Hi, we need a comb busbar for our motor starter panels. Two three-pole motor breakers sit side by side on the rail, and fitters loop three wires to feed the second from the first. That is slow, and phases get swapped. I want a ready-made link: supply on one breaker, link in, six screws tight, phase order kept. To remove it, you isolate, loosen the screws and lift it straight out. We'd take 100,000 a year and it should cost us under €1.80 each.

The breakers fix the interface. Each is 45 mm wide with line terminals 13.5 mm apart, centred on the breaker. Each terminal is an M4 screw clamp in a pocket that opens upwards: 9 mm wide along the row, 5 mm front to back, 13 mm deep. The screw's axis lies 8.5 mm down, and the clamp seats a flat conductor 1 mm behind the pocket's front wall. Other devices stand hard against the pair, so stay within their 90 mm. Wiring leaves 20 mm above the breakers and 13 mm front to back.

It has to carry 63 A continuously at 690 V, 50 Hz, with 6 kV impulse, in a dusty closed panel, to IEC 60947-1. Keep the heat under 4 W at full current. It must survive a 10 kA fault that a current-limiting fuse upstream clears within 4 ms. Once fitted it must be finger-safe (IP20), and the plastic must put itself out. People will push it, pull it and lean on it, so allow 100 N from a hand without bending anything. The ratings must be readable from the front once it's in.

**Design reasoning**

## What the terminals and the ratings fix

I measure z up from the bottom of the terminal pockets and y back from the front face. The breakers' tops are then at z = 13 and the screw axes at z = 4.5. The fork tips stop at z = 0.3. The six forks stand at x = ±9, ±22.5 and ±36, and like phases are 45 mm apart.

For 6 kV impulse I work to 5.5 mm of air between bare phases. For 690 V in dust I work to 10 mm of creepage over outside surfaces, and 5 mm along joints sealed in resin.

The mechanical case is 100 N on the body, down, up, backward or forward. The forks hold it, and the breakers' tops stop it from tipping back. Nothing yet stops it from tipping forward.

## Three phases that must cross

The forks run 1-2-3-1-2-3, so the three links interleave. In a single plane they would have to cut through each other, so each needs its own lane.

| Choice | Taken | Rejected, and why |
|---|---|---|
| Position of the bars | on edge, side by side, on 2.7 mm centres | on edge, one above another: 3 × 6.7 + 2 × 1.2 = 22.5 mm, over the 20 mm before any skin |
| Insulation | carrier with channels, then a housing moulded round it | clip-on floor: the shortest joint between phases is 5.6 mm, too short if dust can enter |
| Holding the copper in the mould | the carrier | bare bars held by steel pins: the pins leave holes down to live copper |
| Strip | 1.5 mm | 1 mm: a 10 mm² bar grows to 10 mm high and the top to 20.6 mm above the breakers. 2 mm: a third more copper in necks and forks of the same width |
| Copper surface | bare | tin plating: an extra process to pay for within €1.80 |

## Copper sized for 63 A

Each bar is 6.7 × 1.5 mm, or 10 mm², and carries 6.3 A/mm². The necks are 5 × 1.5 mm, or 7.5 mm², at 8.4 A/mm². That is high for a free bar, but these are short and their terminals draw heat away.

For the middle phase, the resistance is 0.0172 × (45/10 + 2 × 14.9/7.5) = 0.146 mΩ, or about 0.17 mΩ with the forks. Three phases lose 3 × 63² × 0.00017 = 2.0 W cold. Brass, at about four times the resistivity, would break the 4 W limit.

In a fault, 10 kA for 4 ms warms the necks by about 35 K: 4 × 10⁵ × 1.72 × 10⁻⁸ / ((7.5 × 10⁻⁶)² × 3.45 × 10⁶). With a 17 kA peak, neighbouring bars push on each other over the 31.5 mm where both carry current: 2 × 10⁻⁷ × 17,000² × 31.5/2.7 = 670 N. Spread over the bar's face that is about 3 MPa, which solid resin can back.

## Forks that keep their distance

The slot is 4.7 mm wide for the M4 screw and 6.8 mm deep, which leaves 0.6 mm beyond the screw. Prongs are 1.85 mm wide. With all of them that wide, neighbouring forks would stand 13.5 − 8.4 = 5.1 mm apart. So the outer phases have a 1.2 mm prong on the side facing the middle phase, and the gap becomes 5.75 mm.

## Getting from one fork plane to three lanes

All forks lie at y = 1. Above z = 10 the necks lean back 15°. That lean alone brings L3 into the front lane. L2 and L1 need a crank to reach the middle and rear lanes. The cranks pass under the other bars with more than 5 mm between them, which sets the height of the bars' lower edges.

Bosses under the housing cover the cranks and rest on the breakers' tops behind the pockets. Collars follow the necks down to z = 11.4, so bare copper ends 1.6 mm below the breakers' tops.

## A carrier that survives the second shot

The carrier's channels open downwards. Their partitions are 1.2 mm thick at the roof and about 1 mm at the mouth, because of draft. Three pairs of crush ribs, biting 0.05 mm a side, hold each bar.

When the housing is moulded, seven feet stand on the mould's floor, side ribs centre the carrier, and pads press on three seats on top. The pads leave the three pockets in the finished housing. Four ports let melt reach the underside early and even the pressure.

## Pieces and how 100,000 a year are made

| Piece | Material | Process | What it asks of the shape |
|---|---|---|---|
| Conductors L1, L2, L3 | copper ETP, half-hard | progressive die | one thickness, 1.5 mm inside bend radius, rounded corners |
| Carrier | PA6-GF30 V0 | injection moulding | channels and crush ribs along the pull, 0.5° draft |
| Housing | PA6-GF30 V0 | injection moulding round the loaded carrier | jaws part through the necks at y = 1.7, skin about 1 mm, 1.6 mm under the cranks |
| Label | polyester film | printing, die cutting | rounded corners, flat faces to stick to |

The widest blank is 45 + 8.4 = 53.4 mm, so one 57 mm coil serves all three conductors. Strip and adhesive film are bought in. The clamping screws belong to the breakers.

The label's front is 41.6 × 12.6 mm. It is to carry three lines, not in the model yet, in letters 2.5 mm high: "63 A 690 V 50 Hz", "6 kV 10 kA 4 ms" and "IEC 60947-1". Spaced at 4 mm, they take 2 × 4 + 2.5 = 10.5 mm of the height. The longest has 16 characters of about 2 mm and takes 32 mm of the width.

## Order of assembly

1. Lay the carrier with its channels open.
2. Press in L3, then L2, then L1. Each later one has a crank that crosses the channels already filled. The bars' top corners have different radii, so a bar in the wrong channel or turned round won't seat.
3. Put the loaded carrier in the mould and inject the housing.
4. Test continuity, then insulation between phases.
5. Wipe the label round the right end.

## Check against the brief

| Target | Verdict |
|---|---|
| Terminal positions and pockets | met as drawn: 0.3 mm free beside the widest forks; pitch after moulding to be tested |
| Phase order, straight removal | met: like forks are joined and all slots open downwards |
| Supply on one breaker | **missed** as drawn: no room for its wires beside the forks |
| Within 90 mm | met: 88.6 mm over the band |
| 13 mm front to back | met: 11.45 mm, collars to rear band |
| 20 mm above the breakers | met: 17.3 mm |
| 63 A, under 4 W | to be tested: 2.0 W cold, an estimated 3 W warm with the clamps |
| 690 V, 6 kV | distances met as drawn: 5.75 mm of air (5.5 needed), over 12 mm of outside creepage (10), 5.6 mm of joint between phases (5 if sealed); voltages to be tested to IEC 60947-1, and on cut samples whether the housing fuses to the carrier |
| 10 kA for 4 ms | to be tested |
| IP20 | to be tested on the breakers |
| Self-extinguishing | met by the V0 resin of housing and carrier, provided that the grade is rated V0 at their 1 mm walls; the label's film is to be tested |
| 100 N push down or pull up | met by calculation: with the hand at a rear corner, 100 × 10.15/7.35 = 138 MPa of bending in the prongs, about 150 MPa with the direct load, under the 180 MPa where the softest half-hard copper yields |
| 100 N pull forward | **missed** by calculation: at the top edge at least 197 MPa in the necks, over the same 180 MPa |
| 100 N lean | to be tested on the breakers: by calculation at most 121 MPa at the middle of the top edge, and 114 MPa at its end, or 182 MPa without friction, which calls for strip of higher guaranteed yield; each clamp must hold 132 N |
| Ratings readable from the front | met once printed: 2.5 mm letters on the right half of the front, above the breakers' tops |
| €1.80 | not costed: copper less scrap, both mouldings, label and labour must be added up before release; served by one coil, bare copper and no fasteners |

**The lean.** Held by the forks alone, the comb would bend. At mid-height the necks would see 100 × 14.6 / (6 × 1.875) = 130 MPa. At the top edge they would see 197 MPa, and half-hard copper yields at 180 to 250 MPa. If the clamps grip only up to the screws' axes, the prongs would see 100 × 25.8 / 7.35 = 351 MPa; even at mid-height they would see 248 MPa. Soft copper would already bend at mid-height. Thicker strip would help, at the cost of copper and depth. Instead, the six bosses rest on the breakers' tops behind the pockets, touching before the fork tips do, so that plastic stops the tipping. Fitters press the comb down onto the tops before they tighten the screws.

The bosses bear at the pockets' rear edges, 3.25 mm behind the forks. A lean at the top edge then levers the forks up with at most 100 × 25.8 / 3.25 = 794 N, or 132 N each. Between the screws' axes and the collars, the prongs see at most 100 × 6.9 / 7.35 = 94 MPa of bending and 794 / 29.4 = 27 MPa of pull, 121 MPa in all.

A lean at one end also twists the comb, and the last fork has to hold 59 N. It bends in an S with a lever of about 3 mm: 59 × 3 / 1.14 + 27 = 182 MPa, where the softest half-hard copper starts to yield. Friction of 0.2 under its boss would take 26 N of that and leave 33 × 3 / 1.14 + 27 = 114 MPa. Friction can't be counted on, so the strip must be ordered with a guaranteed yield well above 182 MPa. Whether the clamps hold against being levered up, and whether the last fork stays straight, has to be tested on the breakers.

**The forward pull.** Here the bosses lift off and the forks are alone, with the 197 to 351 MPa given above for the top edge. The housing needs a stop on the breakers' tops in front of the pockets too, or the forks need more section. Either has to be drawn, and its stresses and clamp loads worked out, before release.

**The supply.** A fork leaves 5 − 1 − 1.5 = 2.5 mm behind it in the pocket, and the housing covers that: too little for a 63 A wire. Do the breakers have a second entry for the supply? If not, the comb needs three supply terminals of its own: they won't fit in the 20 − 17.3 = 2.7 mm left above it, so the panel must give them more height, and their cost has to be worked out. The model below has no supply terminals, and can't be released until this is settled.

**Other trade-offs.** The sealed joint between phases has only 0.6 mm in hand. About 70% of the strip becomes scrap, though clean enough to sell back. The comb can't be repaired. It comes to about 40 g.

design.py (build123d, millimetres) builds the pieces and their assembly, and ends with product, the parts list, where each made piece names the folder of its shop programs. Its other words: bodies: what moves as one, the first standing still; joins: how the copies of a body hold; flexible: thin and springy; order: each copy with the way it comes from, and how far; stands: false if it is held, hung or bolted down; mounted: what a wall, door or bench holds; part_of: the larger machine; yearly: how many are made in a year; spec: the ratings, loads, sizes and flows of such a product; tools: tool points with their payload.

FILE: design.py
"""Three-pole 63 A comb busbar for two motor circuit breakers: three copper stampings in a carrier, moulded over."""
from functools import cache
from math import radians, tan

from build123d import *


BREAKER_PITCH, POLE_PITCH = 45, 13.5
BREAKERS = (-BREAKER_PITCH / 2, BREAKER_PITCH / 2)
L1, L2, L3 = POLES = (-1, 0, 1)  # pole pitches from a breaker's middle
FORKS = [x + pole * POLE_PITCH for x in BREAKERS for pole in POLES]
DRAFT = 0.5

# Housing: y runs back from its front face, z up from the floors of the breakers' pockets
LENGTH, DEPTH, TOP, FLOOR, CORNER_R = 88, 11, 30.3, 15.1, 0.7
BAND_Z, BAND_LENGTH, BAND_PROUD, TOP_R = 26.5, 88.6, 0.15, 0.6
PANEL_LENGTH, PANEL_Z, PANEL_TOP, PANEL_PROUD = 86.4, 15.9, 29.3, 0.3
PARTING_Y, SKIRT_Z = 1.7, 14
WEB_Z, SEAM_Y, SEAM_STEP = 14.5, 4, 0.15
# The bosses rest on the breakers' tops, at z = 13 behind the pockets
BOSS_WIDTH, BOSS_Z, BOSS_R, BOSS_CREASE_Y, BOSS_REAR_Z = 7.6, 12.95, 0.7, 7.5, 14
BOSS_LINE = [(0, BOSS_Z), (PARTING_Y, BOSS_Z), (BOSS_CREASE_Y, BOSS_Z), (DEPTH, BOSS_REAR_Z)]
WEB_LINE = [(0, FLOOR), (PARTING_Y, WEB_Z), (SEAM_Y, WEB_Z), (SEAM_Y + SEAM_STEP, WEB_Z + SEAM_STEP),
            (DEPTH, WEB_Z + SEAM_STEP)]
COLLAR_WIDTH, COLLAR_DEPTH, COLLAR_Z, COLLAR_R, COLLAR_BEVEL = 6.8, 4, 11.4, 0.4, 0.3
BEAD_WIDTH = 0.7
POCKETS = (-BREAKER_PITCH, 0, BREAKER_PITCH)
POCKET_LENGTH, POCKET_SPAN, POCKET_LEDGE = 17.2, 84.2, 0.2
POCKET_FRONT, POCKET_STEP, POCKET_REAR = 1, 4.5, 9.8
DIMPLE_D, DIMPLE_DEPTH, GATE_D = 3.5, 0.2, 1.2
MARK_D, MARK_Z, MARK_DEPTH = 6.5, 18.8, 0.1

# Conductors, of half-hard strip; the forks fit M4 screw-clamp terminals to IEC 60947-1
COPPER, FORK_Y, NECK, KNEE_Z, NECK_ANGLE = 1.5, 1, 5, 10, 15
TIP_Z = 0.3  # the tips stop short, so that the bosses touch first
SLOT, SLOT_DEPTH, SLOT_R, LEAD_IN = 4.7, 6.8, 2.3, 1
WIDE, NARROW = 1.85, 1.2  # narrow prongs face the middle pole and leave it 5.75 of air
NECK_Z, SHOULDER_Z, EDGE_R = 8.1, 7.6, 0.8
PRONGS = {L1: (WIDE, NARROW), L2: (WIDE, WIDE), L3: (NARROW, WIDE)}
LANE_PITCH, BEND_R = 2.7, 1.5
LANE = {pole: DEPTH / 2 - pole * LANE_PITCH for pole in POLES}  # L1 runs at the rear
CRANK_ANGLE = {L1: 90, L2: 58}  # L3's necks slant straight into its lane
BEND_Z = {L1: 17.6, L2: 17.9}  # where the cranks leave their lanes
SPINE_AT = {pole: (pole * POLE_PITCH, y) for pole, y in LANE.items()}
SPINE_LENGTH = BREAKER_PITCH + NECK
SPINE_HEIGHT, HAUNCH_R = 6.7, 3  # 10 mm2
SPINE_TOP = {L1: 27.7, L2: 28, L3: 28.3}  # over 5 clear of the cranks that pass beneath, for 690 V sealed
SPINE_Z = {pole: top - SPINE_HEIGHT for pole, top in SPINE_TOP.items()}
SPINE_R = {L1: (4, 9), L2: (5, 8), L3: (6, 7)}  # unlike corners seat a spine in one channel, one way round

# Carrier
CARRIER_LENGTH, CARRIER_DEPTH, CARRIER_R = 85, 9, 0.5
CARRIER_Z, CARRIER_SPLIT, CARRIER_TOP = 16.4, 25.6, 29.2
WALL, END_PLAY, MOUTH_Z, MOUTH_ANGLE = 1.2, 0.2, 17, 30
CHANNEL_LENGTH = SPINE_LENGTH + END_PLAY
GRIP_PITCH, GRIP_WIDTH, GRIP_RAMP, GRIP_BITE = 18, 0.3, 3, 0.05
NOTCH, NOTCH_BEVEL = 8.4, 0.7
SHUT_Z, SHUT_GAP = 16.7, 0.2  # the melt stops where the mouths close on the legs
CORED_ENDS = [(pole, side) for pole in POLES for side in (-1, 1) if side != pole]
PORT_X = {L1: BREAKER_PITCH / 2, L2: 31, L3: BREAKER_PITCH / 2}
PORT_LENGTH, PORT_WIDTH = 8, 1.4
FOOT_LENGTH, FOOT_DEPTH, MIDDLE_FOOT_X, END_FOOT_SHIFT = 5, 3, -2, 2
FEET = [(MIDDLE_FOOT_X, (DEPTH + CARRIER_DEPTH) / 2),
        *[(x + side * POLE_PITCH / 2, (DEPTH + side * CARRIER_DEPTH) / 2) for x in BREAKERS for side in (-1, 1)],
        *[(side * CARRIER_LENGTH / 2, DEPTH / 2 + side * END_FOOT_SHIFT) for side in (-1, 1)]]
STUB, STUB_WIDTH, STUB_HEIGHT = 0.1, 3, 0.9  # what is left of its edge gate
STUB_AT = (CARRIER_LENGTH / 2, DEPTH / 2, CARRIER_SPLIT + STUB_HEIGHT / 2)
RIB_PITCH, RIB_WIDTH, RIB_HEIGHT = 12.4, 1, 2.7
SEAT_LENGTH, SEAT_FLAT, SEAT_DISH, SEAT_FRONT_Z, SEAT_REAR_Z = 20, 8, 0.5, 29.6, 28.4

# Label
FILM, LABEL_X, LABEL_TOP, LABEL_WRAP_TOP, LABEL_R = 0.1, 1.2, 28.5, 26, 1.2
LABEL_END, LABEL_REAR_X, LABEL_STEP_R = 42.8, 0.5, 0.3
LABEL_FRONT = [(LABEL_END, LABEL_WRAP_TOP, LABEL_STEP_R), (LABEL_END, LABEL_TOP, LABEL_R),
               (LABEL_X, LABEL_TOP, LABEL_R), (LABEL_X, PANEL_Z, LABEL_R)]
LABEL_REAR = [(LABEL_REAR_X, LABEL_WRAP_TOP, LABEL_R), (LABEL_REAR_X, PANEL_Z, LABEL_R)]


def leg(pole):
    """Centre line (y, z) of a leg, from the fork's tip over the corners of its bends to the top of the spine."""
    slant, offset = tan(radians(NECK_ANGLE)), LANE[pole] - FORK_Y
    crank = [(LANE[pole], KNEE_Z + offset / slant)]
    if pole in CRANK_ANGLE:
        angle = radians(CRANK_ANGLE[pole])
        upper = BEND_Z[pole] - (BEND_R + COPPER / 2) * tan(angle / 2)
        rise = (upper - KNEE_Z - offset / tan(angle)) / (1 - slant / tan(angle))
        crank = [(FORK_Y + rise * slant, KNEE_Z + rise), (LANE[pole], upper)]
    return [(FORK_Y, TIP_Z), (FORK_Y, KNEE_Z), *crank, (LANE[pole], SPINE_TOP[pole])]


def prong(pole, x, side):
    """Corners (x, z, radius) of half the fork at x, from the neck round the tip to the slot's end."""
    width = PRONGS[pole][side > 0]
    inner, outer, tip_r = SLOT / 2, SLOT / 2 + width, 0.36 * width
    corners = [(NECK / 2, NECK_Z, EDGE_R), (outer, SHOULDER_Z, EDGE_R), (outer, TIP_Z, tip_r),
               (inner + width / 3, TIP_Z, tip_r), (inner, TIP_Z + LEAD_IN, EDGE_R),
               (inner, TIP_Z + SLOT_DEPTH, SLOT_R)]
    return [(x + side * u, z, r) for u, z, r in corners]


def rounded(corners):
    """A face with these corners (x, y, radius)."""
    with BuildSketch(mode=Mode.PRIVATE) as face:
        Polygon(*[corner[:2] for corner in corners], align=None)
        for x, y, r in corners:
            if r:
                fillet(face.vertices().sort_by_distance((x, y, 0))[0], r)
    return face.sketch


def strip(width, low, high):
    """A rectangle, centred in x and reaching from low to high."""
    return Face(Wire.make_polygon([(-width / 2, low), (width / 2, low), (width / 2, high), (-width / 2, high)]))


@cache
def conductor(pole):
    """A spine with two cranked, forked legs."""
    outline = [(side * SPINE_LENGTH / 2, SPINE_TOP[pole], SPINE_R[pole][side > 0]) for side in (1, -1)]
    left, right = (prong(pole, x, -1) + prong(pole, x, 1)[::-1] for x in BREAKERS)
    outline += left + [(x, SPINE_Z[pole], HAUNCH_R) for x in (left[-1][0], right[0][0])] + right
    with BuildPart() as part:
        with BuildSketch(Plane.YZ):
            with BuildLine():
                FilletPolyline(*leg(pole), radius=BEND_R + COPPER / 2)
            trace(line_width=COPPER)
        extrude(amount=BREAKER_PITCH, both=True)
        with BuildSketch(Plane.XZ):
            add(rounded(outline))
        extrude(amount=-DEPTH, mode=Mode.INTERSECT)
    return part.part


def make_conductor_l1():
    return conductor(L1)


def make_conductor_l2():
    return conductor(L2)


def make_conductor_l3():
    return conductor(L3)


def slot(length, top):
    """A drafted slot up from the carrier's underside, as wide as the strip at its top."""
    with BuildPart() as part:
        with BuildSketch(Plane.XY.offset(top)):
            Rectangle(length, COPPER)
        extrude(amount=top - SKIRT_Z, dir=(0, 0, -1), taper=-DRAFT)
    return part.part


def channel(pole):
    """The room for a spine, which fills it and backs its walls."""
    low, face = SPINE_Z[pole], COPPER / 2 - GRIP_BITE
    with BuildPart() as part:
        add(slot(CHANNEL_LENGTH, SPINE_TOP[pole]))
        for end, radius in zip((0, -1), SPINE_R[pole]):
            fillet(part.edges().group_by(Axis.Z)[-1].sort_by(Axis.X)[end], radius)
        # Three pairs of ramped crush ribs grip the spine; they run up to the roof, so that the core draws
        with BuildSketch(*[Plane.YZ.offset(x) for x in (-GRIP_PITCH, 0, GRIP_PITCH)]):
            Polygon((COPPER, low - GRIP_RAMP), (COPPER, SPINE_TOP[pole]), (face, SPINE_TOP[pole]),
                    (face, low + LEAD_IN), align=None)
            mirror(about=Plane.YZ)
        extrude(amount=GRIP_WIDTH / 2, both=True, mode=Mode.SUBTRACT)
    return part.part


@cache
def make_carrier():
    with BuildPart() as part:
        # Bar down to the housing's underside, drafted both ways from its parting line
        with BuildSketch(Plane.XY.offset(CARRIER_SPLIT)) as plan, Locations((0, DEPTH / 2)):
            RectangleRounded(CARRIER_LENGTH, CARRIER_DEPTH, CARRIER_R)
        extrude(amount=CARRIER_SPLIT - SKIRT_Z, dir=(0, 0, -1), taper=DRAFT)
        add(housing_form(), mode=Mode.INTERSECT)
        extrude(plan.sketch, CARRIER_TOP - CARRIER_SPLIT, taper=DRAFT)
        # Dished seats for the mould's hold-down pads: the floors of the top pockets
        for x in POCKETS:
            for y, z in ((0, SEAT_FRONT_Z), (DEPTH, SEAT_REAR_Z)):
                half = [(SEAT_FLAT / 2, z), (SEAT_LENGTH / 2, z + SEAT_DISH), (SEAT_LENGTH / 2, TOP)]
                with BuildSketch(Plane.XZ.offset(-y)):
                    Polygon(*[(x + u, v) for u, v in half], *[(x - u, v) for u, v in half[::-1]], align=None)
            loft(ruled=True, mode=Mode.SUBTRACT)
        # Ribs centre it between the mould's jaws
        for y, up in ((DEPTH / 4, 1), (3 * DEPTH / 4, -1)):
            with Locations(*[(x, y, CARRIER_SPLIT + up * RIB_HEIGHT / 2) for x in BREAKERS]):
                with GridLocations(RIB_PITCH, 0, 2, 1):
                    Box(RIB_WIDTH, DEPTH / 2, RIB_HEIGHT)
        # A channel for each spine, cored on past its stops
        for pole in POLES:
            with Locations(SPINE_AT[pole]):
                add(channel(pole), mode=Mode.SUBTRACT)
        for pole, side in CORED_ENDS:
            stop, end = pole * POLE_PITCH + side * (CHANNEL_LENGTH / 2 + WALL), side * (CARRIER_LENGTH / 2 - WALL)
            with Locations(((stop + end) / 2, LANE[pole])):
                add(slot(abs(end - stop), SPINE_TOP[pole]), mode=Mode.SUBTRACT)
            # A port by the housing's gate leads its melt under the carrier, which evens the pressure
            with BuildSketch(Plane.XY.offset(SPINE_TOP[pole])), Locations((side * PORT_X[pole], LANE[pole])):
                SlotOverall(PORT_LENGTH, PORT_WIDTH)
            extrude(amount=CARRIER_TOP - SPINE_TOP[pole], mode=Mode.SUBTRACT)
        # Bevelled notches, only in the walls that a crank crosses, leave 5.6 of joint from phase to phase
        for pole in CRANK_ANGLE:
            y, z = LANE[pole] - COPPER / 2, BEND_Z[pole]
            with BuildSketch(*[Plane.YZ.offset(x + pole * POLE_PITCH) for x in BREAKERS]):
                Polygon((0, FLOOR), (y, FLOOR), (y, z), (y - NOTCH_BEVEL, z - NOTCH_BEVEL), (0, z - NOTCH_BEVEL), align=None)
            extrude(amount=NOTCH / 2, both=True, mode=Mode.SUBTRACT)
        # The walls end in flared mouths, but for seven feet, which stand on the mould's floor clear of the legs
        with BuildPart(mode=Mode.SUBTRACT):
            Box(LENGTH, 2 * DEPTH, 2 * CARRIER_Z)
            with BuildSketch(Plane.XY.offset(MOUTH_Z)), Locations(*SPINE_AT.values()):
                Rectangle(CHANNEL_LENGTH, COPPER)
            extrude(amount=MOUTH_Z - CARRIER_Z, dir=(0, 0, -1), taper=-MOUTH_ANGLE)
            with BuildSketch(), Locations(*FEET):
                Rectangle(FOOT_LENGTH, FOOT_DEPTH)
            extrude(amount=MOUTH_Z, mode=Mode.SUBTRACT)
    return part.part


@cache
def loaded_carrier():
    """Carrier and conductors as the melt meets them."""
    with BuildPart() as part:
        add(make_carrier())
        with Locations(STUB_AT):
            Box(2 * STUB, STUB_WIDTH, STUB_HEIGHT)
        for pole, (x, y) in SPINE_AT.items():
            with Locations((x, 0)):
                add(conductor(pole))
            # The melt presses the drafted walls onto the spine, by under 0.1; that play is drawn shut
            with BuildSketch(Plane.XZ.offset(-y)) as spine, Locations((x, 0)):
                add(strip(SPINE_LENGTH + WALL, SHUT_Z, SPINE_TOP[pole]))
                add(strip(BREAKER_PITCH - NECK, SHUT_Z, SPINE_Z[pole]), mode=Mode.SUBTRACT)
                fillet(spine.vertices().group_by(Axis.Y)[1], HAUNCH_R)
            extrude(amount=COPPER / 2 + SHUT_GAP, both=True)
    return part.part


def boss(width, line):
    """A bulge across the underside along a line (y, z), drafted both ways from the jaws' parting."""
    with BuildPart() as part:
        for y, z in line:
            lean = abs(y - PARTING_Y) * tan(radians(2 * DRAFT))
            with BuildSketch(Plane.XZ.offset(-y)) as section:
                add(strip(width - 2 * lean, z + lean, CARRIER_Z))
                fillet(section.vertices().group_by(Axis.Y)[0], BOSS_R)
        loft(ruled=True)
    return part.part


def collar():
    """The sleeve round a fork's neck."""
    with BuildPart() as part:
        with BuildSketch(Plane.XY.offset(COLLAR_Z)), Locations((0, PARTING_Y)):
            RectangleRounded(COLLAR_WIDTH, COLLAR_DEPTH, COLLAR_R)
        extrude(amount=BOSS_Z + COLLAR_BEVEL - COLLAR_Z)
        chamfer(part.edges().group_by(Axis.Z)[-1], COLLAR_BEVEL)
    return part.part


@cache
def housing_form():
    """The housing's outside. The mould's jaws part through the necks, its cap at the band."""
    with BuildPart() as part:
        # Body, drafted toward the rear
        parting = Plane.XZ.offset(-PARTING_Y)
        with BuildSketch(parting):
            add(strip(LENGTH, FLOOR, BAND_Z + WALL))
        extrude(amount=DEPTH - PARTING_Y, dir=(0, 1, 0), taper=DRAFT)
        # Front wall, which hangs down as a skirt at both ends and between the breakers
        with BuildSketch(parting):
            add(strip(LENGTH, SKIRT_Z, BAND_Z))
            with Locations(*[(x, 0) for x in BREAKERS]):
                add(strip(2 * POLE_PITCH, SKIRT_Z, FLOOR), mode=Mode.SUBTRACT)
        extrude(amount=PARTING_Y - PANEL_PROUD)
        upright = part.edges().filter_by(Axis.Z).group_by(Axis.Y)
        corners = upright[0] + upright[-1] + part.edges().filter_by(Axis.Y).group_by(Axis.Z)[0]
        fillet([edge for edge in corners if abs(edge.center().X) > PANEL_LENGTH / 2], CORNER_R)
        # Band round the top
        with BuildSketch(Plane.XY.offset(BAND_Z)) as band:
            add(strip(BAND_LENGTH, PANEL_PROUD - BAND_PROUD, DEPTH + BAND_PROUD))
            fillet(band.vertices(), CORNER_R + BAND_PROUD)
        extrude(amount=TOP - BAND_Z, taper=2 * DRAFT)
        fillet(part.edges().group_by(Axis.Z)[-1], TOP_R)
        # Raised front panel
        with BuildSketch(Plane.XZ):
            add(strip(PANEL_LENGTH, PANEL_Z, PANEL_TOP))
        extrude(amount=-PANEL_PROUD)
        # The panel runs on round the corner under the label
        with BuildSketch(Plane.XY.offset(PANEL_Z)) as corner:
            with Locations((LENGTH / 2, 0)):
                Rectangle(WALL, WALL, align=(Align.MAX, Align.MIN))
            fillet(corner.vertices().sort_by_distance((LENGTH / 2, 0, 0))[0], CORNER_R)
        extrude(amount=LABEL_WRAP_TOP - PANEL_Z)
        # A bead at mid-length on both faces
        with BuildSketch(Plane.XZ.offset(BAND_PROUD)), Locations((0, (PANEL_Z + PANEL_TOP) / 2)):
            SlotOverall(PANEL_TOP - PANEL_Z - BAND_PROUD, BEAD_WIDTH, rotation=90)
        extrude(amount=-PARTING_Y)
        with BuildSketch(Plane.XZ.offset(-DEPTH)):
            add(strip(BEAD_WIDTH, PANEL_Z, BAND_Z))
        extrude(amount=-BAND_PROUD)
        # Bosses over the cranks and collars round the necks
        with Locations(*[(x, 0) for x in FORKS]):
            add(boss(BOSS_WIDTH, BOSS_LINE))
            add(collar())
        # Seamed webs between one breaker's bosses; their front slope ends at the jaws' parting
        with Locations(*[(x, 0) for x in BREAKERS]):
            add(boss(2 * POLE_PITCH, WEB_LINE))
        # Top pockets: a shallow ledge, and a window down to the carrier's seat
        for front, floor in ((POCKET_FRONT, TOP - POCKET_LEDGE), (POCKET_STEP, SEAT_REAR_Z)):
            with BuildSketch(Plane.XY.offset(TOP)):
                with Locations(*[(x, 0) for x in POCKETS]):
                    add(strip(POCKET_LENGTH, front, POCKET_REAR))
                add(strip(POCKET_SPAN, 0, DEPTH), mode=Mode.INTERSECT)
            extrude(amount=TOP - floor, dir=(0, 0, -1), taper=2 * DRAFT, mode=Mode.SUBTRACT)
        # Dimples round the two gate pips
        with BuildSketch(Plane.XY.offset(TOP)), Locations(*[(x, DEPTH / 2) for x in BREAKERS]):
            Circle(DIMPLE_D / 2)
            Circle(GATE_D / 2, mode=Mode.SUBTRACT)
        extrude(amount=-DIMPLE_DEPTH, mode=Mode.SUBTRACT)
        # Round tool mark on the rear face
        with BuildSketch(Plane.XZ.offset(-DEPTH)), Locations((BREAKERS[1], MARK_Z)):
            Circle(MARK_D / 2)
        extrude(amount=MARK_DEPTH, mode=Mode.SUBTRACT)
    return part.part


def make_housing():
    with BuildPart() as part:
        add(housing_form())
        add(loaded_carrier(), mode=Mode.SUBTRACT)
    return part.part


def make_label():
    """Rating label: tall on the front, with a lower tail round the right end and along the rear."""
    end = [(LENGTH / 2 + FILM, z, 0) for z in (PANEL_Z, LABEL_WRAP_TOP)]
    with BuildPart() as part:
        for y, corners in ((DEPTH / 2, LABEL_FRONT), (DEPTH + FILM, LABEL_REAR)):
            with BuildSketch(Plane.XZ.offset(-y)):
                add(rounded(end + corners))
            extrude(amount=DEPTH / 2 + FILM)
        fillet(part.edges().filter_by(Axis.Z).group_by(Axis.X)[-1], CORNER_R + FILM)
        with BuildSketch(), Locations((0, DEPTH / 2)):
            RectangleRounded(LENGTH, DEPTH, CORNER_R)
        extrude(amount=TOP, mode=Mode.SUBTRACT)
    return part.part


if __name__ == "__main__":
    assembly = Compound(children=[
        Location() * make_housing(),  # Housing-1
        Location() * make_carrier(),  # Carrier-1
        Location((-POLE_PITCH, 0, 0)) * make_conductor_l1(),  # Conductor L1-1
        Location() * make_conductor_l2(),  # Conductor L2-1
        Location((POLE_PITCH, 0, 0)) * make_conductor_l3(),  # Conductor L3-1
        Location() * make_label(),  # Label-1
    ])

CONDUCTORS = ["Conductor L1-1", "Conductor L2-1", "Conductor L3-1"]
product = {
    "name": "Three-pole comb busbar for two motor circuit breakers",
    "yearly": 100000,
    "pieces": {
        "Housing": {"folder": "housing", "material": "PA6-GF30 V0", "finish": "#3c3e44 plastic"},
        "Carrier": {"folder": "carrier", "material": "PA6-GF30 V0", "finish": "#3c3e44 plastic"},
        "Conductor L1": {"folder": "conductor_l1", "material": "copper ETP", "finish": "copper"},
        "Conductor L2": {"folder": "conductor_l2", "material": "copper ETP", "finish": "copper"},
        "Conductor L3": {"folder": "conductor_l3", "material": "copper ETP", "finish": "copper"},
        "Label": {"folder": "label", "material": "polyester film", "finish": "white plastic", "flexible": True},
    },
    "bodies": {"comb": ["Housing-1"]},
    "joins": [*[[copy, "Carrier-1", "press"] for copy in CONDUCTORS],  # between the crush ribs
              *[["Housing-1", copy, "overmould"] for copy in ["Carrier-1", *CONDUCTORS]],
              ["Label-1", "Housing-1", "glue"]],  # the film's own adhesive
    "order": [{"put": ["Carrier-1"]},
              *[{"put": [copy], "from": [0, 0, -1], "travel": TOP} for copy in CONDUCTORS[::-1]],
              {"put": ["Housing-1"], "from": [0, 0, 1], "travel": TOP},
              {"put": ["Label-1"], "from": [1, 0, 0], "travel": BREAKER_PITCH}],
    "stands": False,
    "mounted": CONDUCTORS,  # only their prongs are held, under the breakers' clamps
    "part_of": "motor starter panel",
    "spec": {
        "size": [BAND_LENGTH, DEPTH, TOP - TIP_Z], "grams": 40,
        # IP20 once fitted; losses when warm, with the clamps'; 10 kA for 4 ms, behind a current-limiting fuse or breaker
        "volts": 690, "amps": 63, "hz": 50, "ka": 10, "bil_kv": 6, "watts_lost": 3, "cooling": "AN", "ip": 20,
        "mates": [[copy, "comb fork", [x, FORK_Y, COLLAR_Z], [0, 0, -1]] for copy, x in zip(2 * CONDUCTORS, FORKS)],
        # The screws that free it belong to the breakers
        "swap": {"pull": [0, 0, 1], "grip": "Housing-1", "release": "terminal screws", "live": False, "tools": True},
        # A hand pushes it in, pulls it out or leans on it
        "loads": [{"on": "Housing-1", "newtons": 100, "way": way, "at": [0, DEPTH / 2, (FLOOR + TOP) / 2]}
                  for way in ([0, 0, -1], [0, 0, 1], [0, 1, 0])],
    },
}
